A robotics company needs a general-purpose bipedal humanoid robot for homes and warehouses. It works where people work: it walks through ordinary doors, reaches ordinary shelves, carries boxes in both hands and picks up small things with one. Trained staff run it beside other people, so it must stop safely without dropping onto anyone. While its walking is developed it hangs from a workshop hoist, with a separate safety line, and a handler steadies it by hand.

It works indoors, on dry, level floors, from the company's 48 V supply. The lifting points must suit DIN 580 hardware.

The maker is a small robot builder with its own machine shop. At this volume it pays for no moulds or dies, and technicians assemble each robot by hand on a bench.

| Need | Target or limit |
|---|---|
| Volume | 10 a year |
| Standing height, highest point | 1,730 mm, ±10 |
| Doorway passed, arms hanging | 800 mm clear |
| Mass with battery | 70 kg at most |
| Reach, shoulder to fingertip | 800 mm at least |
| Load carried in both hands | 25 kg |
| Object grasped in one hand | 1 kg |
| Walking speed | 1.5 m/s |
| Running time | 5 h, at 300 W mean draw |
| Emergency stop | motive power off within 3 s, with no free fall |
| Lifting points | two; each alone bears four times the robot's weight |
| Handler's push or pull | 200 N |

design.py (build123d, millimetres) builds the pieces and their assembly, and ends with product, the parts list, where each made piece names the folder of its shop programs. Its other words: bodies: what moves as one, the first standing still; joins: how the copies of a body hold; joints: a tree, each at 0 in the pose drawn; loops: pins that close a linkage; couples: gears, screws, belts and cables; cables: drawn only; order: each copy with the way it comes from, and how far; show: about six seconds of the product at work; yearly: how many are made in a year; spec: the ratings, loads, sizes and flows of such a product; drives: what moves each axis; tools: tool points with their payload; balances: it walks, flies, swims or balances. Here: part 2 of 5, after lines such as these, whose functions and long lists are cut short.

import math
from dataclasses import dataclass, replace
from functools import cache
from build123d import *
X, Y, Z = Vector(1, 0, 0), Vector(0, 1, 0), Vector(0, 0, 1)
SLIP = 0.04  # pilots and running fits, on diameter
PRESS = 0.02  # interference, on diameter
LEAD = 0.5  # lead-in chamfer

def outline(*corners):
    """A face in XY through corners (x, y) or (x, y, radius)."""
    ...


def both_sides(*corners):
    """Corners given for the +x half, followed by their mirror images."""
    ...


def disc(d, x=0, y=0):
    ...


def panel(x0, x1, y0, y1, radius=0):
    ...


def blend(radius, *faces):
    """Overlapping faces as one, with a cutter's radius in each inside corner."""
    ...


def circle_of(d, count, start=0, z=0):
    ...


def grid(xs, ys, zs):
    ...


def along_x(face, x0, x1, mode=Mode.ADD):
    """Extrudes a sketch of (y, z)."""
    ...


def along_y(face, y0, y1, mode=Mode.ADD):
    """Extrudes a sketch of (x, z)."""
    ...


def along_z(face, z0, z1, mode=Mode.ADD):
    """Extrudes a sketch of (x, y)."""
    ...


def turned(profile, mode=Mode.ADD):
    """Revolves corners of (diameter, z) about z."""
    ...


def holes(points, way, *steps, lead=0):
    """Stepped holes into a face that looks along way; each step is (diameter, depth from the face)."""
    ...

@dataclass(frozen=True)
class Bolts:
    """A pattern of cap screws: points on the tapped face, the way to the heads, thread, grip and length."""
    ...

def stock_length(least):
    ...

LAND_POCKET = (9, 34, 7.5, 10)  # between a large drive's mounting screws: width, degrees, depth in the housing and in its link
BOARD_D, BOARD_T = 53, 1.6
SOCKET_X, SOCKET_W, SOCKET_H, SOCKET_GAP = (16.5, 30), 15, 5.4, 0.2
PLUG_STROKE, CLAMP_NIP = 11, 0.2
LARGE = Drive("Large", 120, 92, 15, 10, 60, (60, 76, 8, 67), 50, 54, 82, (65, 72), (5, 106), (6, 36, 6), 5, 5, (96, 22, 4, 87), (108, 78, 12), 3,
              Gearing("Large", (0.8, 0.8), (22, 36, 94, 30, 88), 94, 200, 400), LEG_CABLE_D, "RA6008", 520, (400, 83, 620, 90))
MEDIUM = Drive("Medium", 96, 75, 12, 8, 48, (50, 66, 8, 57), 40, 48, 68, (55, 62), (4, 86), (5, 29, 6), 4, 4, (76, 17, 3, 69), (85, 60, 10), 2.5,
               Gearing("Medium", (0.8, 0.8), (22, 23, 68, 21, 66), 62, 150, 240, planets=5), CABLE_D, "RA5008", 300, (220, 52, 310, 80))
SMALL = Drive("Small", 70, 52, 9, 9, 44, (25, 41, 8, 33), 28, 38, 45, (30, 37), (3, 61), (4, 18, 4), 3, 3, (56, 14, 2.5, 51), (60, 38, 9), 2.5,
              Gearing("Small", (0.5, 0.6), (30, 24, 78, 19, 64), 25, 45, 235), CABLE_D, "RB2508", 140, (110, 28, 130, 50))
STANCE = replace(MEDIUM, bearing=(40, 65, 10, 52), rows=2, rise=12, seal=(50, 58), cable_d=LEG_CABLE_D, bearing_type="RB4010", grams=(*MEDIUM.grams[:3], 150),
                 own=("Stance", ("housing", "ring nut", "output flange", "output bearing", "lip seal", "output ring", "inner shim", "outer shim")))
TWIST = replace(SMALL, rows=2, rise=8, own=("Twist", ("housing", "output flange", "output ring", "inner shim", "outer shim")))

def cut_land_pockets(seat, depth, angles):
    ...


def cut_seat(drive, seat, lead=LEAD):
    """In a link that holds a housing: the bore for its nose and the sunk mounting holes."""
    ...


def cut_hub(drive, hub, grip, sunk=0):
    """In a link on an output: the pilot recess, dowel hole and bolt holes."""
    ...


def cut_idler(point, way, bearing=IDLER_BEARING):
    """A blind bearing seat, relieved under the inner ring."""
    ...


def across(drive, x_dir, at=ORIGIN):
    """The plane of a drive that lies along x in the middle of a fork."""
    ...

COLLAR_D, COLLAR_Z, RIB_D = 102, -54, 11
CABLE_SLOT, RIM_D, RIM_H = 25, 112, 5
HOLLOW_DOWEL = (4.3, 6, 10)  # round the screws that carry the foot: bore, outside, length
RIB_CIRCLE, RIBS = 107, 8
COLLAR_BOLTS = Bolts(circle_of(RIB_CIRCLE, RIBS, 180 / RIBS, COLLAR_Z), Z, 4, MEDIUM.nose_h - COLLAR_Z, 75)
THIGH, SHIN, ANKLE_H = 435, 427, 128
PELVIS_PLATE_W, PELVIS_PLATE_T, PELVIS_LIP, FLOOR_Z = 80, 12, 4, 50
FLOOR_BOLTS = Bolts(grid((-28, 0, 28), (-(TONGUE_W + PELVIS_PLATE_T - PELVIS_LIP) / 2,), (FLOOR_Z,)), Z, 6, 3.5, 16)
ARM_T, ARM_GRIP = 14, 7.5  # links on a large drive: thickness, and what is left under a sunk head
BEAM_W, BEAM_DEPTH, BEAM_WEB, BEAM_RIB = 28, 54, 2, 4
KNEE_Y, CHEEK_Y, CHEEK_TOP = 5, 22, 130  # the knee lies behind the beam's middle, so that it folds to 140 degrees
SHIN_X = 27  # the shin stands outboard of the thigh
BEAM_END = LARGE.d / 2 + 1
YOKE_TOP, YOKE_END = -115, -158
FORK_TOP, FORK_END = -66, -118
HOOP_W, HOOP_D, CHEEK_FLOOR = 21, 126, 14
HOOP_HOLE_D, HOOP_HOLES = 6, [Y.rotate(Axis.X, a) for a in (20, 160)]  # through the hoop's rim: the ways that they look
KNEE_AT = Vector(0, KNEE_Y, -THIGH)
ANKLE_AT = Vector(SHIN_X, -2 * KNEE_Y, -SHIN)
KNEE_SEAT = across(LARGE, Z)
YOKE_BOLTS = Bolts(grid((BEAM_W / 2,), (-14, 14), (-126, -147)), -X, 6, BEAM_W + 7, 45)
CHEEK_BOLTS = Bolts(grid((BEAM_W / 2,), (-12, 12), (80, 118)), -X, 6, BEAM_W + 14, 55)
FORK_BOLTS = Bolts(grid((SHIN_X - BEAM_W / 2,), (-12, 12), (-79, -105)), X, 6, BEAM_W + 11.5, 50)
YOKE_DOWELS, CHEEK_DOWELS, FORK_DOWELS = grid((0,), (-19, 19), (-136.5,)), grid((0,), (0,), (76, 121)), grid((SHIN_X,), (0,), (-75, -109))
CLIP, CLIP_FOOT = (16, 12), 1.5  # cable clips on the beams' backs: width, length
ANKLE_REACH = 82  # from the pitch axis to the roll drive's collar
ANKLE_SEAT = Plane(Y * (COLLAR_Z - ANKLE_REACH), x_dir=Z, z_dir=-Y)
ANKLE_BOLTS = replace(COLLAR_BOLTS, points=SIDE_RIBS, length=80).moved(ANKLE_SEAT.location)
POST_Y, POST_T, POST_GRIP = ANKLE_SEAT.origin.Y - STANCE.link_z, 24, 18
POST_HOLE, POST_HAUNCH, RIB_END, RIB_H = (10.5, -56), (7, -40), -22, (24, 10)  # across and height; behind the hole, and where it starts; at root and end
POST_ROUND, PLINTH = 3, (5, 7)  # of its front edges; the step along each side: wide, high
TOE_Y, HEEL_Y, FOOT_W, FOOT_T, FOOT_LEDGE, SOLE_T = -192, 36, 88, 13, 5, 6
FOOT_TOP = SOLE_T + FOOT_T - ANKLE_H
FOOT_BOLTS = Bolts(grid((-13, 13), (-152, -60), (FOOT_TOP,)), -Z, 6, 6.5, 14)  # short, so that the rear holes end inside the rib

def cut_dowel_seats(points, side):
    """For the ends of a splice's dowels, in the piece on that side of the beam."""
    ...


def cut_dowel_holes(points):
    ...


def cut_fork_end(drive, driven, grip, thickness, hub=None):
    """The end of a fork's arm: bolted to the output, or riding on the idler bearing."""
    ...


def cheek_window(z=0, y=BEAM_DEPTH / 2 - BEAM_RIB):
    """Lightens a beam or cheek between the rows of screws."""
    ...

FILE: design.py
def beam(top, bottom, first, last, bays):
    """A leg beam about its own middle, with a row of triangular pockets on both sides between first and last."""
    along_x(panel(-BEAM_DEPTH / 2, BEAM_DEPTH / 2, bottom, top), -BEAM_W / 2, BEAM_W / 2)
    along_x(cheek_window(bottom - BEAM_END), -BEAM_W, BEAM_W, Mode.SUBTRACT)
    step, y = (first - last) / (bays + 1), BEAM_DEPTH / 2 - BEAM_RIB
    for k in range(bays):
        side, z = (-1) ** k, first - (k + 1) * step
        pocket = outline((side * y, z + step - 2, 4.2), (side * y, z - step + 2, 4.2), (-side * (y - 1), z, 4.2))
        along_x(pocket, BEAM_WEB / 2, BEAM_W / 2, Mode.SUBTRACT)
        along_x(pocket, -BEAM_W / 2, -BEAM_WEB / 2, Mode.SUBTRACT)


@cache
def make_thigh_beam():
    with BuildPart() as thigh:
        beam(YOKE_TOP, BEAM_END - THIGH, YOKE_END + 4, CHEEK_TOP - THIGH - 4, 5)
        YOKE_BOLTS.clear()
        CHEEK_BOLTS.moved(Pos(KNEE_AT)).clear()
        cut_dowel_holes([*YOKE_DOWELS, *(KNEE_AT + p for p in CHEEK_DOWELS)])
    return thigh.part


SHIN_BEAM_AT = Vector(SHIN_X, -KNEE_Y, 0)


@cache
def make_shin_beam():
    with BuildPart() as shin:
        beam(FORK_TOP, BEAM_END - SHIN, FORK_END + 4, CHEEK_TOP - SHIN - 4, 7)
        FORK_BOLTS.moved(Pos(-SHIN_BEAM_AT)).clear()
        CHEEK_BOLTS.moved(Pos(ANKLE_AT - SHIN_BEAM_AT)).clear()
        cut_dowel_holes([p - SHIN_BEAM_AT for p in (*FORK_DOWELS, *(ANKLE_AT + p for p in CHEEK_DOWELS))])
    return shin.part


@cache
def make_cable_clip(d):
    """It closes round a cable of that size, and grips it."""
    with BuildPart() as clip:
        (w, length), r = CLIP, d / 2 + CLIP_FOOT
        along_z(outline(*both_sides((w / 2, 0), (w / 2, CLIP_FOOT), (r, CLIP_FOOT), (r, 2 * r, r - 0.5))), -length / 2, length / 2)
        along_z(disc(d - CLAMP_NIP, 0, r), -length, length, Mode.SUBTRACT)
    return clip.part


def cheek_outline(d):
    return blend(4.2, disc(d), panel(-CHEEK_Y, CHEEK_Y, 0, CHEEK_TOP, 5))


@cache
def make_ring_cheek():
    """Joins a beam's lower end to the nose of the knee or ankle drive."""
    with BuildPart() as cheek:
        outer = LARGE.seat + LARGE.nose_h
        along_x(cheek_outline(LARGE.d), LARGE.seat, outer)
        along_x(panel(-CHEEK_Y, CHEEK_Y, BEAM_END + 3, CHEEK_TOP, 5), BEAM_W / 2, LARGE.seat)
        along_x(panel(4 - CHEEK_Y, CHEEK_Y - 4, BEAM_END + 10, CHEEK_TOP - 4, 4.2), BEAM_W / 2 + CHEEK_FLOOR, outer, Mode.SUBTRACT)
        cut_seat(LARGE, KNEE_SEAT)
        cut_land_pockets(KNEE_SEAT, LAND_POCKET[3], range(60, 360, 60))
        CHEEK_BOLTS.tap(CHEEK_FLOOR)
        cut_dowel_seats(CHEEK_DOWELS, 1)
    return cheek.part


def on_hoop(way):
    return way * HOOP_D / 2 - X * (BEAM_W + HOOP_W) / 2


@cache
def make_hoop_cheek():
    """Faces the ring cheek, and steadies the housing's far end."""
    with BuildPart() as cheek:
        along_x(cheek_outline(HOOP_D), -BEAM_W / 2 - HOOP_W, -BEAM_W / 2)
        holes([X * (-BEAM_W / 2)], X, (LARGE.d + 0.2, HOOP_W), lead=LEAD)
        along_x(cheek_window(y=CHEEK_Y - 4), 3 - BEAM_W / 2 - HOOP_W, 0, Mode.SUBTRACT)
        for way in HOOP_HOLES:
            holes([on_hoop(way)], way, (HOOP_HOLE_D, HOOP_D - LARGE.d))
        CHEEK_BOLTS.clear(BEAM_W + HOOP_W - CHEEK_BOLTS.grip)
        cut_dowel_seats(CHEEK_DOWELS, -1)
    return cheek.part


@cache
def make_shin_fork(driven):
    with BuildPart() as fork:
        r, inner, outer = LARGE.hub_d / 2, LARGE.fork, LARGE.fork + ARM_T
        if driven:
            face = SHIN_X + BEAM_W / 2
            corners = ((inner, r), (inner, FORK_TOP), (face, FORK_TOP), (face, FORK_END), (outer, FORK_END), (outer, r))
        else:
            face = SHIN_X - BEAM_W / 2
            corners = ((-inner, r), (-inner, FORK_TOP, 7), (face, FORK_TOP), (face, FORK_END), (face - 14, FORK_END), (-outer, FORK_TOP - 8, 16), (-outer, r))
        along_y(outline(*corners), -r, r)
        along_x(blend(12, disc(2 * r), panel(-CHEEK_Y, CHEEK_Y, FORK_END, 0)), -outer, outer, Mode.INTERSECT)
        cut_fork_end(LARGE, driven, ARM_GRIP, ARM_T)
        FORK_BOLTS.clear(ARM_T) if driven else FORK_BOLTS.tap()
        cut_dowel_seats(FORK_DOWELS, 1 if driven else -1)
    return fork.part


ANKLE_PITCH_HUB = across(LARGE, Y)


@cache
def make_ankle_arm(driven):
    """Reaches from the pitch drive forward to the roll drive's collar."""
    with BuildPart() as arm:
        s, r = 1 if driven else -1, 38
        along_x(outline((r, -r, r - 1), (r, r, r - 1), (-20, r, 40), (-ANKLE_REACH, 28), (-ANKLE_REACH, -28), (-20, -r, 40)), *sorted((s * LARGE.fork, s * (LARGE.fork + ARM_T))))
        along_x(panel(18 - ANKLE_REACH, -33, -20, 20, 7), -2 * LARGE.fork, 2 * LARGE.fork, Mode.SUBTRACT)
        cut_fork_end(LARGE, driven, ARM_GRIP, ARM_T, ANKLE_PITCH_HUB)
        own = replace(ANKLE_BOLTS, points=tuple(p for p in ANKLE_BOLTS.points if s * p.X > 0))
        own.tap()
        holes(own.points, own.way, (HOLLOW_DOWEL[1] - PRESS, HOLLOW_DOWEL[2] / 2))
    return arm.part


@cache
def make_foot_post():
    """From the ankle's roll output down to a rib along the foot. A heel strike with the rated load bends it with 300 N m at every step."""
    with BuildPart() as post:
        r, front, (hole, hole_z), (haunch, start), (root, tip) = MEDIUM.hub_d / 2, POST_Y - POST_T, POST_HOLE, POST_HAUNCH, RIB_H
        along_x(outline((front, r), (front, FOOT_TOP), (RIB_END, FOOT_TOP), (RIB_END - 6, FOOT_TOP + tip, 6), (POST_Y + haunch, FOOT_TOP + root, 22), (POST_Y + haunch, hole_z + 4, 12),
                        (POST_Y, start, 12), (POST_Y, r)), -r, r)
        along_y(panel(-r, r, 0, r).cut(disc(2 * r)), front, POST_Y, Mode.SUBTRACT)
        fillet(post.edges().group_by(Axis.Y)[0], POST_ROUND)
        along_z(panel(-r - PLINTH[0], r + PLINTH[0], front + POST_ROUND + 1, RIB_END - 8), FOOT_TOP, FOOT_TOP + PLINTH[1])
        along_z(panel(8 - r, r - 8, -141, -71, 9), FOOT_TOP, FOOT_TOP + 9, Mode.SUBTRACT)
        along_z(panel(7 - r, r - 7, front + 7, front + 21, 6.5), FOOT_TOP, FOOT_TOP + 32, Mode.SUBTRACT)
        cut_hub(STANCE, ANKLE_SEAT, POST_GRIP, POST_T - POST_GRIP)
        holes([Vector(0, front, hole_z)], -Y, (hole, POST_T + haunch))
        FOOT_BOLTS.tap()
    return post.part


def foot_outline(inset=0):
    return panel(inset - FOOT_W / 2, FOOT_W / 2 - inset, TOE_Y + inset, HEEL_Y - inset, 12 - inset)


@cache
def make_foot_plate():
    with BuildPart() as plate:
        along_z(foot_outline(), FOOT_TOP - FOOT_T, FOOT_TOP - FOOT_T + FOOT_LEDGE)
        along_z(foot_outline(1.5), FOOT_TOP - FOOT_T, FOOT_TOP)
        fillet(plate.edges().group_by(Axis.Z)[-1], 4)
        for y0, y1 in ((TOE_Y + 6, -162), (-142, -70), (RIB_END + 14, HEEL_Y - 6)):
            along_z(panel(6 - FOOT_W / 2, FOOT_W / 2 - 6, y0, y1, 9), FOOT_TOP - FOOT_T, FOOT_TOP - 5, Mode.SUBTRACT)
        FOOT_BOLTS.clear(FOOT_T - FOOT_BOLTS.grip)
    return plate.part


@cache
def make_sole():
    with BuildPart() as sole:
        along_z(foot_outline(), 0, SOLE_T)
    return sole.part


# ---------------------------------------------------------------- Arms
SHOULDER_AT = Vector(234, 0, 460)
UPPER_ARM, DEVIATION_Z, WRIST_Z = 310, -207, -78
SHOULDER_PAD, SHOULDER_PAD_T, SHOULDER_RING_D = 68, 10, 100
SHOULDER_HUB = Plane(X * (-SHOULDER_PAD - MEDIUM.link_z), x_dir=Y, z_dir=X)
SHOULDER_SEAT = Plane(SHOULDER_AT + SHOULDER_HUB.origin, x_dir=-Z, z_dir=X)
LIFT_SEAT = Plane(Y * -MEDIUM.seat, x_dir=Z, z_dir=-Y)
HANGER_GRIP, HANGER_R, HANGER_FLANGE, HANGER_FLAT, COLLAR_DROP = 7, 57, 10, 54, 98
TWIST_SEAT = Plane(Z * (COLLAR_Z - COLLAR_DROP), x_dir=Y, z_dir=-Z)
TWIST_HUB = Plane(TWIST_SEAT.origin, x_dir=X, z_dir=-Z)
BLOCK_TOP, BLOCK_H, BLOCK_GRIP = TWIST_SEAT.origin.Z - MEDIUM.link_z, 28, 7
PLATE_T, PLATE_W, PLATE_GRIP = 11, 52, 5
ELBOW_AT = Z * -UPPER_ARM
PLATE_BOLTS = Bolts(grid((MEDIUM.fork,), (-17, 17), (BLOCK_TOP - 10, BLOCK_TOP - 21)), X, 5, 6, 14)
PLATE_DOWEL, PLATE_DOWELS = (6, 12), grid((MEDIUM.fork,), (-10, 10), (BLOCK_TOP - 15.5,))  # they carry the elbow's torque from the outer plate into the block
CONVERTER = (2 * MEDIUM.fork - 14, 44, 40)  # the hand's supply, between the plates
CONVERTER_Z = BLOCK_TOP - BLOCK_H - 26
CONVERTER_BOLTS = Bolts(grid((-MEDIUM.fork,), (-13, 13), (CONVERTER_Z,)), -X, 4, 6.5, 12)
ELBOW_SEAT, ELBOW_PAD, ELBOW_PAD_T = across(MEDIUM, Y), 62, 9
FOREARM_SEAT = Plane(Z * (-ELBOW_PAD - TWIST.link_z), x_dir=X, z_dir=Z)
TURN_SEAT = Plane(FOREARM_SEAT.location * Rot(Z=60))
SPINE_X, SPINE_T, SPINE_W = -36, 8, 48
DEVIATION_AT, FLEXION_AT = Z * DEVIATION_Z, Z * WRIST_Z
SMALL_SEAT, SMALL_T, SMALL_GRIP = 20, 9, 4.5
DEVIATION_SEAT = Plane(X * -SMALL_SEAT, x_dir=Z, z_dir=-X)
DEVIATION_CASE = Plane(Pos(DEVIATION_AT) * DEVIATION_SEAT.location * Rot(Z=60))  # its socket looks out of the sleeve's back
FLEXION_SEAT = Plane(Y * -SMALL_SEAT, x_dir=Z, z_dir=-Y)
SMALL_LINK = SMALL_SEAT + SMALL.link_z
SLEEVE_TOP, SLEEVE_X, SLEEVE_Y, SLEEVE_WALL = -115, (SPINE_X - SPINE_T - 2.5, 40), 41, 2.5
SLEEVE_BOLTS = Bolts(grid((SPINE_X - SPINE_T,), (-14, 14), (-124,)), -X, 3, SLEEVE_WALL, 8)
FOREARM_CLIPS, HAND_CABLE_D = grid((-10,), (SLEEVE_Y,), (-155, -183)), 4


@cache
def make_shoulder_ring():
    """On the shoulder's pitch output; it holds the roll drive."""
    with BuildPart() as ring:
        r, front = MEDIUM.hub_d / 2, -MEDIUM.seat - MEDIUM.nose_h
        along_y(blend(10, disc(SHOULDER_RING_D), panel(-SHOULDER_PAD, 0, -r, r)), front, -MEDIUM.seat)
        along_x(outline((-MEDIUM.seat, -r), (r, -r, 14), (r, r, 14), (-MEDIUM.seat, r)), -SHOULDER_PAD, SHOULDER_PAD_T - SHOULDER_PAD)
        cut_seat(MEDIUM, LIFT_SEAT, lead=0)
        cut_hub(MEDIUM, SHOULDER_HUB, SHOULDER_PAD_T)
    return ring.part


@cache
def make_arm_hanger():
    """From the front of the shoulder's roll drive down to the collar; its face is part of a cylinder about the arm."""
    with BuildPart() as hanger:
        r, top = MEDIUM.hub_d / 2, HANGER_FLANGE - COLLAR_DROP
        along_y(outline((r, r, r - 0.5), (-r, r, r - 0.5), (-r, -20, 60), (-r - 9, top + 4), (-r - 9, top), (r + 9, top), (r + 9, top + 4), (r, -20, 60)), -HANGER_R, -MEDIUM.fork)
        along_z(disc(2 * HANGER_R), top, r, Mode.INTERSECT)
        along_z(disc(RIB_CIRCLE + RIB_D).intersect(panel(-HANGER_FLAT, HANGER_FLAT, -RIB_CIRCLE, RIB_CIRCLE)).faces()[0], -COLLAR_DROP, top)
        along_z(outline(*both_sides((36, -31, 12), (44, 10, 30), (30, 38, 12), (CABLE_SLOT / 2, 47.5, 4), (CABLE_SLOT / 2, RIB_CIRCLE))), -COLLAR_DROP, top, Mode.SUBTRACT)
        cut_hub(MEDIUM, LIFT_SEAT, HANGER_GRIP, HANGER_R - MEDIUM.fork - HANGER_GRIP)
        COLLAR_BOLTS.moved(TWIST_SEAT.location).tap()
    return hanger.part


@cache
def make_arm_block():
    """On the twist output; the two arm plates bolt to its sides."""
    with BuildPart() as block:
        along_z(panel(-MEDIUM.fork, MEDIUM.fork, -PLATE_W / 2, PLATE_W / 2, 4), BLOCK_TOP - BLOCK_H, BLOCK_TOP)
        along_z(panel(-23, 23, -21.5, 21.5, 9), BLOCK_TOP - BLOCK_H, BLOCK_TOP - BLOCK_GRIP, Mode.SUBTRACT)
        cut_hub(MEDIUM, TWIST_HUB, BLOCK_GRIP)
        PLATE_BOLTS.tap()
        PLATE_BOLTS.moved(Rot(Z=180)).tap()
        holes(PLATE_DOWELS, X, (PLATE_DOWEL[0] - PRESS, PLATE_DOWEL[1] / 2 + 0.5))
    return block.part


@cache
def make_arm_plate(driven):
    with BuildPart() as plate:
        s, r = 1 if driven else -1, PLATE_W / 2
        along_x(outline((r, BLOCK_TOP - 3, 3), (-r, BLOCK_TOP - 3, 3), (-r, -UPPER_ARM - r, r - 0.5), (r, -UPPER_ARM - r, r - 0.5)), *sorted((s * MEDIUM.fork, s * (MEDIUM.fork + PLATE_T))))
        if driven:
            cut_hub(MEDIUM, across(MEDIUM, Z, ELBOW_AT), PLATE_GRIP, PLATE_T - PLATE_GRIP)
            PLATE_BOLTS.clear(PLATE_T - PLATE_BOLTS.grip)
            holes(PLATE_DOWELS, -X, (PLATE_DOWEL[0] + PRESS, PLATE_DOWEL[1] / 2 + 1))
            along_x(panel(7 - r, r - 7, 32 - UPPER_ARM, BLOCK_TOP - BLOCK_H - 4, 9), MEDIUM.fork, MEDIUM.fork + 6, Mode.SUBTRACT)
        else:
            cut_idler(ELBOW_AT - X * MEDIUM.fork, X)
            PLATE_BOLTS.moved(Rot(Z=180)).clear(PLATE_T - PLATE_BOLTS.grip)
            CONVERTER_BOLTS.clear(PLATE_T - CONVERTER_BOLTS.grip)
    return plate.part


@cache
def make_converter():
    with BuildPart() as converter:
        length, width, height = CONVERTER
        along_x(panel(-width / 2, width / 2, CONVERTER_Z - height / 2, CONVERTER_Z + height / 2, 4), -MEDIUM.fork, length - MEDIUM.fork)
        for k in range(5):
            along_z(panel(10 * k - 26, 10 * k - 22, -width / 2, 3 - width / 2), CONVERTER_Z - height, CONVERTER_Z + height, Mode.SUBTRACT)
        CONVERTER_BOLTS.tap()
    return converter.part


@cache
def make_elbow_ring():
    """Holds the elbow drive, and bolts to the output of the forearm's twist drive."""
    with BuildPart() as ring:
        r, outer = SMALL.hub_d / 2 + 2, MEDIUM.seat + MEDIUM.nose_h
        along_x(blend(10, disc(MEDIUM.d + 4), panel(-r, r, -ELBOW_PAD, 0)), MEDIUM.seat, outer)
        along_z(outline((MEDIUM.seat, -r), (MEDIUM.seat, r), (-r, r, 14), (-r, -r, 14)), -ELBOW_PAD, ELBOW_PAD_T - ELBOW_PAD)
        cut_seat(MEDIUM, ELBOW_SEAT, lead=0)
        cut_hub(TWIST, FOREARM_SEAT, ELBOW_PAD_T)
    return ring.part


@cache
def make_forearm_frame():
    """Holds the twist drive at one end and the wrist's first drive at the other."""
    with BuildPart() as frame:
        seat, outer, w = FOREARM_SEAT.origin.Z, SPINE_X - SPINE_T, SPINE_W / 2
        near, far, jog, end = -SMALL_SEAT, -SMALL_SEAT - SMALL.nose_h, -151, DEVIATION_Z - SMALL.d / 2
        along_y(outline((SPINE_X, seat), (SPINE_X, jog, 9), (near, jog - 16, 9), (near, end), (far, end), (far, jog - 20, 9), (outer, jog - 5, 9), (outer, seat)), -SMALL.d / 2, SMALL.d / 2)
        along_x(blend(10, disc(SMALL.d, 0, DEVIATION_Z), panel(-w, w, DEVIATION_Z, seat)), outer, near, Mode.INTERSECT)
        along_z(blend(10, disc(SMALL.d), panel(outer, 0, -w, w)), seat, seat + SMALL.nose_h)
        cut_seat(TWIST, FOREARM_SEAT, lead=0)
        cut_seat(SMALL, Plane(Pos(DEVIATION_AT) * DEVIATION_SEAT.location), lead=0)
        SLEEVE_BOLTS.tap(SPINE_T)
    return frame.part


@cache
def make_forearm_cover(side):
    with BuildPart() as cover:
        (x0, x1), y, t = SLEEVE_X, SLEEVE_Y, SLEEVE_WALL
        section = lambda inset: outline((x0 + inset, inset - y, 8 - inset), (x1 - inset, inset - y, 14 - inset), (x1 - inset, y - inset, 14 - inset), (x0 + inset, y - inset, 8 - inset))
        along_z(section(0), DEVIATION_Z - y, SLEEVE_TOP)
        along_z(section(t), DEVIATION_Z - y, SLEEVE_TOP, Mode.SUBTRACT)
        along_x(panel(-y - 1, y + 1, DEVIATION_Z - y, DEVIATION_Z).cut(disc(2 * y + 0.4, 0, DEVIATION_Z + 1)), x0, x1, Mode.SUBTRACT)
        along_y(outline((x0 - 1, DEVIATION_Z + 26), (-28, DEVIATION_Z + 26, 6), (-18, DEVIATION_Z + 6, 12), (18, DEVIATION_Z + 6, 12), (30, DEVIATION_Z - y), (x0 - 1, DEVIATION_Z - y)), -y, y, Mode.SUBTRACT)
        for case in (TURN_SEAT, DEVIATION_CASE):  # a window in line with each drive's plugs, with room for two fingers
            extrude(Plane(case.from_local_coords((SOCKET_X[1] - 4, 0, SMALL.board_z - 7)), x_dir=case.y_dir, z_dir=case.x_dir) * panel(-18, 18, -11, 11, 6), 40, dir=case.x_dir, mode=Mode.SUBTRACT)
        holes(grid((x1,), (-14,), (SLEEVE_TOP - 10, DEVIATION_Z + 26)), X, (4, t))
        SLEEVE_BOLTS.clear()
    return handed(cover.part, side)


def handed(part, side):
    return part if side > 0 else mirror(part, Plane.YZ)


@cache
def make_wrist_bracket(side):
    """On the wrist's first output; it holds the second drive."""
    with BuildPart() as bracket:
        r, outer, front = SMALL.hub_d / 2, -SMALL_LINK - SMALL_T, -SMALL_SEAT - SMALL.nose_h
        along_x(outline((r, r, r - 0.5), (-r, r, r - 0.5), (-r, -18, 12), (front, -40, 12), (front, WRIST_Z + 22), (10, WRIST_Z + 22, 8), (r, -10, 20)), outer, -SMALL_LINK)
        along_y(blend(6, disc(SMALL.d, 0, WRIST_Z), outline((outer, WRIST_Z + 32), (-8, WRIST_Z + 32), (-8, WRIST_Z), (outer + 7, WRIST_Z), (outer, WRIST_Z + 14))), front, -SMALL_SEAT)
        cut_hub(SMALL, DEVIATION_SEAT, SMALL_GRIP, SMALL_T - SMALL_GRIP)
        cut_seat(SMALL, Plane(Pos(FLEXION_AT) * FLEXION_SEAT.location), lead=0)
    return handed(bracket.part, side)


# ---------------------------------------------------------------- Hands
# A finger is drawn along +x from its knuckle, curls toward +y, and its pins lie along z.
PHALANX = (48, 35, 35)
FINGER_R, FINGER_PITCH, LAP = 9, 27, 2  # half its width and thickness; the laps part at z = LAP
LAP_GAP = 0.2
CRANK = 4.4  # each bar's pins lie this far back and aside of their joints
BAR_T, BAR_W = 1.5, 6
GEARMOTOR_L, GEARMOTOR_NECK, GEARMOTOR_SHAFT = 58, 13, 8
WORM_CASE = (-17, 7, 15.5)  # on the knuckle's back: from, to, height above the axis
GEARMOTOR_HOLES, GEARMOTOR_HOLE_Z, GEARMOTOR_THREAD = (-26, -46), 6, 4.4  # blind, in the corners beside the motor
CROSS_PIN, CROSS_PIN_Z = (3, 16), (LAP + LAP_GAP + FINGER_R) / 2
PIVOT_PIN = (4, 4.7, 3, 5, 6.5, 2)  # shoulder screw: shoulder, its length, thread, its length, head, its height
BAR_PIN = (3, BAR_T + 0.2, 2, 3.5, 5, 1.2)
PAD_L, PAD_W, PAD_H, PAD_END, PAD_LAP, NOSE_R = 16, 16, 2, 13, 1.5, 7  # rubber wherever the hand bears on its load
PALM_X, PALM_T, PALM_W, PALM_TOP, PALM_END = -20, 6, 106, -42, -160
PALM_BACK, PALM_WALL = 40, 2.5
PALM_VENTS = [Vector(PALM_BACK, p.X - 10, p.Y - 74) for p in circle_of(18, 3, 30)]
KNUCKLE_X, KNUCKLE_Z = PALM_X + PALM_T + FINGER_R, -172
FINGERS = {name: (k - 1.5) * FINGER_PITCH for k, name in enumerate(("index", "middle", "ring", "little"))}
THUMB_AT, THUMB_REACH = Vector(KNUCKLE_X, -68, -64), 60
THUMB_BRACKET_T = FINGER_R - LAP - LAP_GAP
SWING_MOTOR = Plane(THUMB_AT, x_dir=-Y, z_dir=-Z)
PALM_COVER_BOLTS = Bolts(grid((PALM_X + PALM_T,), (-44, 44), (-100,)), X, 3, 5, 10)
HAND_BOARD, HAND_SPACER = (74, 56), 19
HAND_BOARD_AT = Plane((PALM_X + PALM_T + HAND_SPACER, 0, -97), x_dir=Y, z_dir=X)
HAND_BOARD_BOLTS = Bolts(grid((-33, 33), (-14, 14), (-HAND_SPACER,)), Z, 2.5, HAND_SPACER + BOARD_T, 25)
HAND_MOTORS = (*((x, -26, -90) for x in (-27, -9, 9, 27)), (27, 26, 90), (-27, 26, 90))  # connectors: x, y and the angle of the mouth
HAND_HOST = ((-9, 26, 90), (9, 26, 90))  # 12 V, CAN


def gearmotor_bolts(side, grip, diagonal=1):
    """Into the face of a finger's gear motor that looks along side * y; two of its four holes are used."""
    points = tuple(Vector(x, side * FINGER_R, s * GEARMOTOR_HOLE_Z) for x, s in zip(GEARMOTOR_HOLES, (diagonal, -diagonal)))
    return Bolts(points, Y * side, 2.5, grip, stock_length(grip + 3))


def gearmotor_holes(hand):
    anchor = Bolts((Vector(-CRANK, hand * CRANK, -FINGER_R),), -Z, BAR_PIN[2], 0, 0)
    return [anchor, *(gearmotor_bolts(side, 0, diagonal) for side in (1, -1) for diagonal in (1, -1))]


def finger_plane(y):
    return Plane((KNUCKLE_X, y, KNUCKLE_Z), x_dir=-Z, z_dir=Y)

@cache
def make_gearmotor(hand=1):
    """A 13 mm coreless motor drives a worm through spur gears; the wheel's shaft has a bush in each wall of the head, and is the knuckle."""
    with BuildPart() as case:
        r, (start, end, back) = FINGER_R, WORM_CASE
        along_x(panel(-r, r, -r, r, 1), -GEARMOTOR_L, -GEARMOTOR_NECK)
        along_z(outline((-GEARMOTOR_NECK, -r), (r, -r, r - 0.5), (r, r, r - 0.5), (-GEARMOTOR_NECK, r)), -r, LAP)
        along_z(panel(start, end, *sorted((0, -hand * back)), 4), -r, LAP)
        holes([Z * LAP], Z, (GEARMOTOR_SHAFT + 0.05, r + LAP - 0.5))
        for bolts in gearmotor_holes(hand):
            bolts.tap(GEARMOTOR_THREAD)
    return case.part


@cache
def make_gearmotor_shaft():
    with BuildPart() as shaft:
        along_z(disc(GEARMOTOR_SHAFT), 1 - FINGER_R, FINGER_R)
        holes([Vector(0, FINGER_R, CROSS_PIN_Z)], Y, (CROSS_PIN[0], 2 * FINGER_R))
    return shaft.part


@cache
def make_shoulder_screw(size):
    """Its origin is where the shoulder bears."""
    d, length, m, thread, head, height = size
    with BuildPart() as screw:
        turned([(0, -thread), (m, -thread), (m, 0), (d - SLIP, 0), (d - SLIP, length), (head, length), (head, length + height), (0, length + height)])
        with BuildSketch(Plane.XY.offset(length + height)):
            RegularPolygon(m / 3, 6, major_radius=False)
        extrude(amount=-1, mode=Mode.SUBTRACT)
    return screw.part


def lap_room(x, way):
    """Room for the next phalanx's round end at x, and for its swing toward +y; way points out of this phalanx."""
    r = FINGER_R + 0.6
    return blend(3, disc(2 * r, x), panel(*sorted((x - way * r, x + way * 3 * r)), 0, 2 * r), panel(*sorted((x, x + way * 3 * r)), -2 * r, r))


def cut_hub_on_shaft():
    holes([Z * FINGER_R], Z, (GEARMOTOR_SHAFT + PRESS, 2 * FINGER_R))
    holes([Vector(0, -FINGER_R, CROSS_PIN_Z)], -Y, (CROSS_PIN[0] - PRESS, 2 * FINGER_R))


def cut_pivot_eye(x):
    d, length, _, _, head, _ = PIVOT_PIN
    holes([Vector(x, 0, FINGER_R)], Z, (head + 0.5, FINGER_R - LAP - length + 0.1), (d + PRESS, FINGER_R))


def bar_pin_hole(x, y, side):
    holes([Vector(x, y, side * FINGER_R)], Z * side, (BAR_PIN[2], FINGER_R - LAP - LAP_GAP if side > 0 else FINGER_R + LAP))


@cache
def make_proximal_phalanx():
    """Both its ends lap on +z."""
    with BuildPart() as phalanx:
        r, length = FINGER_R, PHALANX[0]
        with BuildSketch(Plane.XY.offset(-r)):
            with Locations((length / 2, 0)):
                SlotCenterToCenter(length, 2 * r)
        extrude(amount=2 * r)
        along_z(panel(-r, r + 0.6, -r, r), -r, LAP + LAP_GAP, Mode.SUBTRACT)
        cut_hub_on_shaft()
        along_z(lap_room(length, 1), -r, LAP + LAP_GAP, Mode.SUBTRACT)
        cut_pivot_eye(length)
        bar_pin_hole(length - CRANK, CRANK, 1)
    return phalanx.part


@cache
def make_middle_phalanx():
    with BuildPart() as phalanx:
        r, length = FINGER_R, PHALANX[1]
        with BuildSketch(Plane.XY.offset(-r)):
            with Locations((length / 2, 0)):
                SlotCenterToCenter(length, 2 * r)
        extrude(amount=2 * r)
        along_z(lap_room(0, -1), LAP, r, Mode.SUBTRACT)
        along_z(lap_room(length, 1), LAP, r, Mode.SUBTRACT)
        holes(grid((0, length), (0,), (LAP,)), Z, (PIVOT_PIN[2], r + LAP))
        bar_pin_hole(-CRANK, -CRANK, -1)
    return phalanx.part


@cache
def make_tip_phalanx(thumb=False):
    """A finger's tip laps on +z, the thumb's on -z."""
    with BuildPart() as phalanx:
        r, length = FINGER_R, PHALANX[2]
        along_z(outline((-r, -r, r - 0.1), (length - 14, -r, 20), (length - PAD_H, -1, 2), (length - PAD_H, r - PAD_H, NOSE_R - PAD_H), (r + 6, r - PAD_H, 4), (r + 3, r, 4), (-r, r, r - 0.1)), -r, r)
        if thumb:
            along_z(lap_room(0, -1), LAP, r, Mode.SUBTRACT)
            holes([Z * LAP], Z, (PIVOT_PIN[2], r + LAP))
        else:
            along_z(lap_room(0, -1), -r, LAP + LAP_GAP, Mode.SUBTRACT)
            cut_pivot_eye(0)
        bar_pin_hole(-CRANK, -CRANK, -1 if thumb else 1)
    return phalanx.part


@cache
def make_finger_pad():
    """It runs round the tip's nose."""
    with BuildPart() as pad:
        r, end, start, edge = FINGER_R, PHALANX[2], PHALANX[2] - PAD_L, FINGER_R - NOSE_R - PAD_LAP
        along_z(outline((start, r), (end, r, NOSE_R), (end, edge), (end - PAD_H, edge), (end - PAD_H, r - PAD_H, NOSE_R - PAD_H), (start, r - PAD_H)), -PAD_W / 2, PAD_W / 2)
    return pad.part


@cache
def make_phalanx_pad(span):
    with BuildPart() as pad:
        along_z(panel(PAD_END, span - PAD_END, -PAD_W / 2, PAD_W / 2, 2), 0, PAD_H)
    return pad.part


def bar_length(span):
    return math.hypot(span, 2 * CRANK)


def follow(span, angle):
    """How far a crossed bar turns the next joint when its own joint is bent by angle."""
    pin, arm = Vector(-CRANK, CRANK).rotate(Axis.Z, -angle) - X * span, math.hypot(CRANK, CRANK)
    spread = math.acos((pin.length**2 + arm**2 - bar_length(span) ** 2) / (2 * pin.length * arm))
    return math.degrees(math.atan2(pin.Y, pin.X) + spread) - 225


@cache
def make_coupling_bar(span):
    with BuildPart() as bar:
        length = bar_length(span)
        with BuildSketch():
            with Locations((length / 2, 0)):
                SlotCenterToCenter(length, BAR_W)
        extrude(amount=BAR_T)
        holes(grid((0, length), (0,), (BAR_T,)), Z, (BAR_PIN[0] + PRESS, BAR_T))
    return bar.part


THUMB_MOTOR = Plane((THUMB_REACH, 0, 2 * FINGER_R), x_dir=X, z_dir=-Y)  # on the bracket
THUMB_BOLTS = gearmotor_bolts(-1, THUMB_BRACKET_T).moved(THUMB_MOTOR.location)


@cache
def make_thumb_bracket():
    """On the swing motor's shaft; it carries the thumb's own motor."""
    with BuildPart() as bracket:
        r, length = FINGER_R, THUMB_REACH + GEARMOTOR_HOLES[0] - 1
        with BuildSketch(Plane.XY.offset(r - THUMB_BRACKET_T)):
            with Locations((length / 2, 0)):
                SlotCenterToCenter(length, 2 * r)
        extrude(amount=THUMB_BRACKET_T)
        cut_hub_on_shaft()
        THUMB_BOLTS.clear()
    return bracket.part


def palm_outline(inset=0):
    w, top = PALM_W / 2 - inset, PALM_TOP - inset
    return outline(*both_sides((w - 12, top, 6), (w, top - 12, 6), (w, PALM_END + inset, 5)))


def palm_motor_bolts():
    """The screws of the four finger motors and the swing motor."""
    return [gearmotor_bolts(1, PALM_T - 3.5).moved(finger_plane(y).location) for y in FINGERS.values()] + [gearmotor_bolts(1, PALM_T - 3.5).moved(SWING_MOTOR.location)]


@cache
def make_palm(side):
    with BuildPart() as palm:
        r = SMALL.hub_d / 2
        along_x(palm_outline(), PALM_X, PALM_X + PALM_T)
        along_y(outline((r, r, r - 0.5), (-r, r, r - 0.5), (-r, -20, 20), (PALM_X, -30, 20), (PALM_X, PALM_TOP - 11), (r - 6, PALM_TOP - 11), (r, -20, 20)), -SMALL_LINK - SMALL_T, -SMALL_LINK)
        cut_hub(SMALL, FLEXION_SEAT, SMALL_GRIP, SMALL_T - SMALL_GRIP)
        for bolts in palm_motor_bolts():
            bolts.clear(PALM_T - bolts.grip)
        for bolts in (PALM_COVER_BOLTS, HAND_BOARD_BOLTS.moved(HAND_BOARD_AT.location)):
            bolts.tap(PALM_T)
    return handed(palm.part, side)


@cache
def make_palm_pad():
    """Turned over, it serves the other hand; its holes leave the motors' screws free."""
    with BuildPart() as pad:
        along_z(palm_outline(1).cut(*(disc(5.5, p.Y, p.Z) for bolts in palm_motor_bolts() for p in bolts.points)), -PAD_H / 2, PAD_H / 2)
    return pad.part


@cache
def make_palm_cover(side):
    with BuildPart() as cover:
        rim, r = PALM_X + PALM_T, FINGER_R + 0.6
        along_x(palm_outline(), rim, PALM_BACK)
        along_y(outline((rim, 0), (PALM_BACK - 16, 0), (PALM_BACK - 16, PALM_TOP), (PALM_BACK, PALM_TOP - 16), (PALM_BACK, PALM_END + 22), (PALM_BACK - 18, PALM_END), (rim, PALM_END)), -PALM_W, PALM_W, Mode.INTERSECT)
        with BuildPart(mode=Mode.SUBTRACT):
            along_x(palm_outline(PALM_WALL), rim, PALM_BACK - PALM_WALL)
            along_y(outline((rim, 0), (PALM_BACK - 19, 0), (PALM_BACK - 19, PALM_TOP - 1), (PALM_BACK, PALM_TOP - 20), (PALM_BACK, PALM_END + 26), (PALM_BACK - 21, PALM_END), (rim, PALM_END)), -PALM_W, PALM_W, Mode.INTERSECT)
        for p in PALM_COVER_BOLTS.points:
            along_x(disc(11, p.Y, p.Z), rim, PALM_BACK - 1)
        PALM_COVER_BOLTS.clear(PALM_BACK - rim)
        back = KNUCKLE_X + WORM_CASE[2] + 0.6
        for y in FINGERS.values():
            along_z(panel(rim, back, y - r, y + r), PALM_END, PALM_END + 36, Mode.SUBTRACT)
        along_y(panel(rim, back, THUMB_AT.Z - r, THUMB_AT.Z + r), -PALM_W, -20, Mode.SUBTRACT)
        along_y(panel(rim, back + 5, THUMB_AT.Z - 2.5, THUMB_AT.Z + 2.5, 2), -PALM_W, -20, Mode.SUBTRACT)  # the cover drops over the thumb's lead
        along_z(panel(rim, SMALL.hub_d / 2, -SMALL_LINK - SMALL_T - 0.5, 0.5 - SMALL_LINK), PALM_TOP - 12, PALM_TOP, Mode.SUBTRACT)
        holes([Vector(13.5, PALM_W / 2, -55)], Y, (14, 16))  # cable port
        holes(PALM_VENTS, X, (4.5, 3 * PALM_WALL))
    return handed(cover.part, side)


def plain_board(size, bolts):
    along_z(panel(-size[0] / 2, size[0] / 2, -size[1] / 2, size[1] / 2, 2), 0, BOARD_T)
    holes([Vector(p.X, p.Y, BOARD_T) for p in bolts.points], Z, (bolts.m + 0.2, BOARD_T))


@cache
def make_hand_board():
    with BuildPart() as board:
        plain_board(HAND_BOARD, HAND_BOARD_BOLTS)
    return board.part


# ---------------------------------------------------------------- Torso frame; z is measured from the pelvis band's top
SIDE_X, SIDE_T, FLOOR_GROOVE = 90, 8, 2
FRAME_FRONT, FRAME_BACK, FRAME_TOP = -62, 75, 524
FLOOR_T, SHELF_Z, SHELF_T, ROOF_T, SHEET_T = 10, 366, 8, 6, 4
SIDE_OUT, SIDE_MID = SIDE_X + SIDE_T, SIDE_X + SIDE_T / 2
FLOOR_TOP, SHELF_TOP, ROOF_TOP = FLOOR_Z + FLOOR_T, SHELF_Z + SHELF_T, FRAME_TOP + ROOF_T
FRONT_Y = FRAME_FRONT - SHEET_T
SIDE_FLOOR_BOLTS = Bolts(grid((SIDE_X + FLOOR_GROOVE,), (-52, 6, 64), (FLOOR_Z + FLOOR_T / 2,)), X, 5, SIDE_T - FLOOR_GROOVE, 14)
SIDE_SHELF_BOLTS = Bolts(grid((SIDE_X,), (-55, 56), (SHELF_Z + SHELF_T / 2,)), X, 4, SIDE_T, 16)
ROOF_BOLTS = Bolts(grid((SIDE_MID,), (-48, 40), (FRAME_TOP,)), Z, 4, ROOF_T, 14)
FRONT_BOLTS = Bolts(grid((SIDE_MID,), (FRAME_FRONT,), (165, 300, 430)), -Y, 4, SHEET_T, 12)
DOOR_BOLTS = Bolts(grid((SIDE_MID,), (FRAME_BACK,), (165, 300)), Y, 4, SHEET_T, 12)
BATTERY = (168, 96, 300)
BATTERY_PLUG, BATTERY_PLUG_AT = (32, 16), Vector(0, FRAME_BACK - BATTERY[1] - 10, 296)
CHARGING_PORT, SWITCH_PORT = grid((48, -48), (FRAME_BACK + 7,), (232,))
DOCK_SPACER, DOCK_FLANGE = 16, 5  # the socket that the battery slides into
DOCK_Y = FRAME_FRONT + DOCK_SPACER
DOCK_BOLTS = Bolts(grid((-39, 39), (FRAME_FRONT,), (BATTERY_PLUG_AT.Z,)), Y, 4, DOCK_SPACER + DOCK_FLANGE, 25)
BATTERY_BOLTS = Bolts(grid((-55, 55), (FRAME_BACK,), (165,)), Y, 5, SHEET_T, 12)
GRIP_BOLTS, GRIP_W, GRIP_GAP = Bolts(grid((-55, 55), (FRAME_BACK,), (300,)), Y, 5, SHEET_T + 6, 18), 16, 32  # the pack is drawn and carried by a handle
RAIL_ZS, RAIL_H, RAIL_PLAY = (80, 305), 10, 0.4  # four tapered rails lead the pack's plug into the dock
RAIL_BOLTS = Bolts(grid((SIDE_X,), (-10, 30), (0,)), -X, 3, 2.4, 10)
CHARGER, CHARGER_AT = (56, 130, 24), Plane((0, FRAME_BACK + SHEET_T, 232), x_dir=-X, z_dir=Y)
CHARGER_BOLTS = Bolts(grid((-20, 20), (-60, 60), (0,)), Z, 3, 3, 6)
FAN_AT, FAN, FAN_T = Vector(SIDE_OUT, 6, 262), 80, 25
FAN_BOLTS = Bolts(grid((SIDE_OUT,), (FAN_AT.Y - 35.75, FAN_AT.Y + 35.75), (FAN_AT.Z - 35.75, FAN_AT.Z + 35.75)), X, 4, FAN_T, 35)  # 71.5 mm fan pattern
COMPUTER = (110, 110, 66)
COMPUTER_BOLTS = Bolts(grid((-44, 44), (-38, 50), (SHELF_TOP,)), -Z, 3, SHELF_T - 3.5, 10)
IMU_BOLTS = Bolts(grid((-17, 17), (0,), (FLOOR_Z,)), -Z, 3, 14, 20)
SPACER_H = 8
POWER_BOARD, POWER_AT = (150, 96), Plane((0, FRONT_Y - SPACER_H, 380), x_dir=X, z_dir=-Y)
POWER_BOLTS = Bolts(grid((-70, 70), (-43, 43), (-SPACER_H,)), Z, 3, SPACER_H + BOARD_T, 14)
LIMB_SOCKET, LIMB_PINS, LIMB_PLUG = Vector(65.5, 8.5), (7.2, 2.7), 31  # XT60 for each limb: between its pins, their pitch and holes, from there to the plug's end
FUSE_PEG, FUSE_PEG_D = (49.4, 8), 2.4  # the limbs' four blade fuse holders
POWER_PLUGS = {"battery minus": (-8, -44, -90), "battery plus": (8, -44, -90), "contactor in": (26, -44, -90), "contactor out": (45, -44, -90), "coils": (59.6, -44, -90),
               "controller": (-43, -44, -90), "computer": (-32, 44, 90), "brake": (0, 44, 90), "thermal switch": (13, 44, 90), "stop": (56, 44, 90),
               "left fan": (71, -29, 0), "right fan": (-71, -29, 180)}
CONTROLLER, CONTROLLER_AT = (104, 72, 22), Plane((-28, FRONT_Y, 232), x_dir=X, z_dir=-Y)
CONTROLLER_BOLTS = Bolts(grid((-46, 46), (-30, 30), (0,)), Z, 3, 3, 8)
CONTACTOR, CONTACTORS_AT = (40, 62, 40), [Plane((56, FRONT_Y, z), x_dir=X, z_dir=-Y) for z in (232, 160)]
CONTACTOR_BOLTS = Bolts(grid((0,), (-26, 26), (0,)), Z, 4, 3, 8)
RESISTOR, RESISTOR_AT = (28, 66, 15), Plane((0, FRONT_Y, 457), x_dir=Z, z_dir=-Y)  # takes the motors' braking energy
RESISTOR_BOLTS = Bolts(grid((0,), (-29, 29), (0,)), Z, 3, 2, 6)
SPEAKER, SPEAKER_AT = (64, 64, 26), Plane((0, FRONT_Y, 140), x_dir=X, z_dir=-Y)
SPEAKER_BOLTS = Bolts(grid((-27, 27), (-27, 27), (0,)), Z, 3, 3, 8)
LIGHT_SPACER, LIGHT_PLUG = 35, (0, -19, -90)
LIGHT_BOARD, LIGHT_AT = (90, 44), Plane((0, FRONT_Y - LIGHT_SPACER, 300), x_dir=X, z_dir=-Y)
LIGHT_BOLTS = Bolts(grid((-40, 40), (-17, 17), (-LIGHT_SPACER,)), Z, 3, LIGHT_SPACER + BOARD_T, 40)
FRONT_WINDOWS = ((-70, -38, 434, 464), (38, 70, 434, 464), (-60, 60, 346, 420), (-30, 30, 274, 330), (-64, 8, 212, 252), (-84, -38, 114, 190))  # x and z; also the cables' ways
FRONT_UNITS = ((POWER_BOLTS, POWER_AT), (CONTROLLER_BOLTS, CONTROLLER_AT), *((CONTACTOR_BOLTS, at) for at in CONTACTORS_AT), (RESISTOR_BOLTS, RESISTOR_AT), (SPEAKER_BOLTS, SPEAKER_AT), (LIGHT_BOLTS, LIGHT_AT))

# Cameras and handle
CAMERA, LENS_X = (200, 36, 35), 69
UPPER_CAMERA, LOWER_CAMERA = Vector(0, -131, 572.5), Vector(0, -112, 508)  # the middle of each one's back
CAMERA_BOLTS = Bolts(grid((-30, 30), (0,), (0,)), Y, 3, 7, 12)
MOUNT_W = 164
MOUNT_BOLTS = Bolts(grid((-60, 60), (-84,), (ROOF_TOP,)), Z, 5, 8, 14)
HANDLE_D, HANDLE_X, HANDLE_Y, HANDLE_BEND = 18, 106, -72, 27
HANDLE_RISE, HANDLE_ANGLE, HANDLE_RUN = 4, 75, 46
HANDLE_BOLTS = Bolts(grid((-HANDLE_X, HANDLE_X), (HANDLE_Y,), (ROOF_TOP,)), -Z, 8, ROOF_T, 20)
EYE_AT = Vector(142, 62, 548)  # a ring on each shoulder takes the hoist and the safety line
EYE, EYE_SHANK = (20, 36, 20, 6), 13  # DIN 580 M8: inside, outside, collar and its height
BEAM_Z, BEAM_LEG, BEAM_END_T = (529, 541), 10, 5  # the lifting beam, and the thickness of its legs and of its square ends
BEAM_BOLTS = Bolts(grid((SIDE_X,), (EYE_AT.Y,), (488, 512)), X, 6, SIDE_T, 18)

# Covers. Chest rows: z, front y, front half width, end of the facet (x, y), corner (x, y), half width, back y
WALL, SEAM = 3, 0.4
CHEST = ((10, -93, 42, 72, -89, 140, -66, 166, 98), (65, -106, 52, 86, -98, 143, -71, 167, 108), (130, -118, 68, 100, -107, 146, -78, 168, 121),
         (200, -128, 83, 110, -115, 148, -86, 170, 134), (300, -135, 94, 116, -121, 152, -93, 174, 144), (395, -141, 104, 122, -127, 162, -101, 178, 146),
         (465, -136, 103, 122, -123, 164, -99, 178, 142), (515, -117, 101, 120, -106, 157, -85, 171, 127), (540, -92, 99, 117, -83, 147, -65, 159, 105),
         (550, -64, 97, 113, -58, 135, -45, 144, 82))
WAIST = ((1, -64, 64, 194), (45, -71, 83, 193), (100, -73, 92, 188), (150, -73, 96, 176), (215, -70, 98, 156))  # z, front y, back y, half width
HEM = ((0, 17), (50, 20, 60), (100, 50, 30), (114, 88, 100), (128, 140, 100), (148, 192, 50), (170, 208, 30), (220, 208))  # the grey covers' lower edge, from the front
ARMHOLE = ((-80, 400, 60), (-80, 536, 56), (100, 536, 62), (100, 390, 60), (22, 318, 50))
PALE_EDGE = ((128, 0), (128, 78, 60), (160, 146, 30), (220, 160))
FACET_X, COWL_Z, SKIRT_Z, SIDE_SEAM_Y = 119, 395, 173, 45  # the seams at COWL_Z and SKIRT_Z split the covers for the printer
PANEL_AT = Plane((0, -128.5, 200), x_dir=X, z_dir=-Y.rotate(Axis.X, 3.8))
PANEL, PANEL_T = ((0, -13), (80, 0, 6), (101, 195, 4)), 3
PANEL_MAGNET, KEEPER = (8, 2), (8, 1)  # across, thick; they hold the panel over the fuses and two screws
MAGNET_SEATS = grid((-70, 70), (12,), (-PANEL_T,)) + grid((-88, 88), (182,), (-PANEL_T,))
CHEVRONS, CHEVRON_Z, CHEVRON_PITCH = 13, 64, 8.7
LOUVRES, LONG_LOUVRES, LOUVRE_Z, LOUVRE_PITCH, LOUVRE_H = 11, 8, 306, 11.5, 5.5
CORNER_FACET, FLANK_FACET = ((103, 436), (76, 399), (103, 399)), ((-86, 390), (-108, 350), (-62, 364))  # sunk triangles: seen from the front, and from the side
ARMHOLE_RIM, NOTCH_D = (5, 1.5), 20  # the rim's width and height; the notch under the panel's tip takes a fingertip
POST_D = 13
CHEST_BOLTS = Bolts(grid((-104, 104), (FRONT_Y,), (124,)) + grid((-68, 68), (FRONT_Y,), (300,)), -Y, 4, 6, 10)
COWL_BOLTS = Bolts(grid((-82, 82), (FRONT_Y,), (461,)), -Y, 4, 6, 10)
BACK_BOLTS = Bolts(grid((SIDE_MID,), (FRAME_BACK,), (215, 470)), Y, 4, 6, 14)
SKIRT_BOLTS = Bolts(grid((SIDE_MID,), (FRAME_BACK,), (125,)), Y, 4, 6, 14)
# The side covers are screwed to the side plates' edges from front and back, where the chest cover and the skirt hide the heads
FLANK_BOLTS, FLANK_TAB = Bolts(grid((SIDE_MID,), (FRAME_FRONT,), (243, 350)), -Y, 4, SHEET_T + 5, 16), 10
BLUE_BOLTS, PALE_BOLTS = ([Bolts((Vector(SIDE_MID, y, z),), way, 4, 4, 12) for y, way in ((FRAME_FRONT, -Y), (FRAME_BACK, Y))] for z in (88, 68))
STOP_AT, POWER_BUTTON_AT, STOP_D = Vector(55, 128, 400), Vector(55, 128, 340), 22
BACK_FITTINGS = {1: {"Stop button": STOP_AT, "Reset button": POWER_BUTTON_AT}, -1: {"Charging socket": STOP_AT, "Power button": POWER_BUTTON_AT}}


def sided(bolts, side):
    """A pattern that is given for the left side, on either side."""
    flip = lambda v: Vector(side * v.X, v.Y, v.Z)
    return replace(bolts, points=tuple(map(flip, bolts.points)), way=flip(bolts.way))


def paired(bolts):
    return replace(bolts, points=bolts.points + sided(bolts, -1).points)


@cache
def make_floor():
    with BuildPart() as floor:
        along_z(panel(-SIDE_X - FLOOR_GROOVE, SIDE_X + FLOOR_GROOVE, FRAME_FRONT, FRAME_BACK), FLOOR_Z, FLOOR_TOP)
        for turn in (0, 180):
            FLOOR_BOLTS.moved(Rot(Z=turn)).clear(FLOOR_T - FLOOR_BOLTS.grip)
        for side in (1, -1):
            along_z(panel(*sorted((side * 42, side * 74)), -42, 52, 9), FLOOR_Z, FLOOR_TOP, Mode.SUBTRACT)
            sided(SIDE_FLOOR_BOLTS, side).tap()
        for y0, y1 in ((-32, -10), (10, 32)):
            along_z(panel(-34, 34, y0, y1, 9), FLOOR_Z, FLOOR_TOP, Mode.SUBTRACT)
        IMU_BOLTS.tap(FLOOR_T)
    return floor.part


@cache
def make_side_plate(side):
    with BuildPart() as plate:
        along_x(panel(FRAME_FRONT, FRAME_BACK, FLOOR_Z - 6, FRAME_TOP), SIDE_X, SIDE_OUT)
        along_x(panel(FRAME_FRONT, FRAME_BACK, FLOOR_Z - SLIP, FLOOR_TOP + SLIP), SIDE_X, SIDE_X + FLOOR_GROOVE, Mode.SUBTRACT)
        for z0, z1 in ((96, 212), (310, 356)):
            along_x(panel(-40, 56, z0, z1, 12), SIDE_X, SIDE_OUT, Mode.SUBTRACT)
        along_x(blend(9, disc(MEDIUM.d + 1, 0, SHOULDER_AT.Z), panel(-CABLE_SLOT / 2, CABLE_SLOT / 2, SHELF_TOP + 6, SHOULDER_AT.Z, 9)), SIDE_X, SIDE_OUT, Mode.SUBTRACT)
        holes([FAN_AT], X, (FAN - 4, SIDE_T))
        for bolts in (FAN_BOLTS, COLLAR_BOLTS.moved(SHOULDER_SEAT.location), *(RAIL_BOLTS.moved(Pos(Z=z)) for z in RAIL_ZS)):
            bolts.tap(SIDE_T)
        for bolts in (SIDE_FLOOR_BOLTS, SIDE_SHELF_BOLTS, BEAM_BOLTS):
            bolts.clear()
        for bolts in (ROOF_BOLTS, FRONT_BOLTS, DOOR_BOLTS, BACK_BOLTS, SKIRT_BOLTS, FLANK_BOLTS, *BLUE_BOLTS, *PALE_BOLTS):
            bolts.tap()
    return handed(plate.part, side)


@cache
def make_battery_rail():
    with BuildPart() as rail:
        face, front, mouth = BATTERY[0] / 2 + RAIL_PLAY, FRAME_BACK - BATTERY[1], FRAME_BACK - 2
        along_z(outline((SIDE_X, front), (SIDE_X, mouth), (SIDE_X - 1.5, mouth), (face, mouth - 25, 20), (face, front)), -RAIL_H / 2, RAIL_H / 2)
        RAIL_BOLTS.clear(SIDE_X - face)
    return rail.part


@cache
def make_shelf():
    with BuildPart() as shelf:
        along_z(panel(-SIDE_X, SIDE_X, FRAME_FRONT + 1, FRAME_BACK), SHELF_Z, SHELF_TOP)
        along_z(panel(-34, 34, -42, 54, 10), SHELF_Z, SHELF_TOP, Mode.SUBTRACT)
        COMPUTER_BOLTS.clear(SHELF_T - COMPUTER_BOLTS.grip)
        for side in (1, -1):
            along_z(panel(*sorted((side * 58, side * 80)), -50, 42, 9), SHELF_Z, SHELF_TOP, Mode.SUBTRACT)
            sided(SIDE_SHELF_BOLTS, side).tap()
    return shelf.part


@cache
def make_roof():
    with BuildPart() as roof:
        inner, end = 78, EYE_AT.Y - 14
        along_z(outline(*both_sides((72, -94, 4), (HANDLE_X + 10, HANDLE_Y - 10, 8), (HANDLE_X + 10, HANDLE_Y + 12, 8), (SIDE_OUT + 4, -40, 20), (SIDE_OUT + 4, end, 4),
                                    (inner, end, 4), (inner, -68, 14))), FRAME_TOP, ROOF_TOP)
        paired(ROOF_BOLTS).clear()
        HANDLE_BOLTS.clear()
        MOUNT_BOLTS.tap(ROOF_T)
    return roof.part


@cache
def make_lifting_beam():
    """Joins both eyes, so that their pull reaches the side plates as shear. It bears four times the robot's weight on one eye."""
    with BuildPart() as lifter:
        (under, top), r, foot, leg = BEAM_Z, EYE[2] / 2, BEAM_BOLTS.points[0].Z - 9, SIDE_X - BEAM_LEG
        along_y(outline(*both_sides((EYE_AT.X, top), (EYE_AT.X, under), (SIDE_X, under, 4.2), (SIDE_X, foot), (leg, foot), (leg, under, 12))), EYE_AT.Y - r, EYE_AT.Y + r)
        for side in (1, -1):
            along_z(disc(2 * r, side * EYE_AT.X, EYE_AT.Y), under, EYE_AT.Z)
            along_z(panel(side * EYE_AT.X - r, side * EYE_AT.X + r, EYE_AT.Y - r, EYE_AT.Y + r), under, under + BEAM_END_T)
            holes([Vector(side * EYE_AT.X, EYE_AT.Y, EYE_AT.Z)], Z, (8, EYE_AT.Z - under))
            sided(BEAM_BOLTS, side).tap(BEAM_LEG)
    return lifter.part


@cache
def make_lifting_eye():
    with BuildPart() as eye:
        inside, outside, collar, height = EYE
        turned([(0, -EYE_SHANK), (8, -EYE_SHANK), (8, 0), (collar, 0), (collar, height / 2), (collar - 6, height), (0, height)])
        with Locations(Z * (outside / 2 + 0.5)):
            Torus((inside + outside) / 4, (outside - inside) / 4, rotation=(90, 0, 0))
    return eye.part


@cache
def make_front_plate():
    """Braces the frame, and carries the boards and the front covers."""
    with BuildPart() as plate:
        along_y(outline(*both_sides((112, 104, 6), (112, 138, 10), (SIDE_OUT + 3, 152, 10), (SIDE_OUT + 3, 474, 6))), FRONT_Y, FRAME_FRONT)
        for window in FRONT_WINDOWS:
            along_y(panel(*window, 8), FRONT_Y, FRAME_FRONT, Mode.SUBTRACT)
        paired(FRONT_BOLTS).clear()
        paired(FLANK_BOLTS).clear()
        for bolts in (CHEST_BOLTS, COWL_BOLTS, *(bolts.moved(at.location) for bolts, at in FRONT_UNITS)):
            bolts.tap(SHEET_T)
        DOCK_BOLTS.tap(SHEET_T)
    return plate.part


@cache
def make_battery_door():
    with BuildPart() as door:
        along_y(panel(-SIDE_OUT - 3, SIDE_OUT + 3, 150, 315, 8).cut(panel(-SIDE_OUT - 20, -80, 186, 279, 8), panel(80, SIDE_OUT + 20, 186, 279, 8), panel(-56, 56, 186, 279, 12)), FRAME_BACK, FRAME_BACK + SHEET_T)
        paired(DOOR_BOLTS).clear()
        BATTERY_BOLTS.clear()
        GRIP_BOLTS.clear()
        CHARGER_BOLTS.moved(CHARGER_AT.location).tap(SHEET_T)
    return door.part


@cache
def make_battery_handle():
    with BuildPart() as handle:
        x, z, foot = GRIP_BOLTS.points[1].X, GRIP_BOLTS.points[1].Z, FRAME_BACK + SHEET_T
        outer, inner = (outline(*both_sides((x + s * GRIP_W / 2, foot), (x + s * GRIP_W / 2, foot + GRIP_GAP + rise, radius))) for s, rise, radius in ((1, 12, 14), (-1, 0, 8)))
        along_z(outer.cut(inner), z - GRIP_W / 2, z + GRIP_W / 2)
        GRIP_BOLTS.clear(2 * GRIP_GAP)
    return handle.part


def battery_plug(grow=0):
    w, h = (size / 2 + grow for size in BATTERY_PLUG)
    return panel(-w, w, BATTERY_PLUG_AT.Z - h, BATTERY_PLUG_AT.Z + h, 3 + grow)
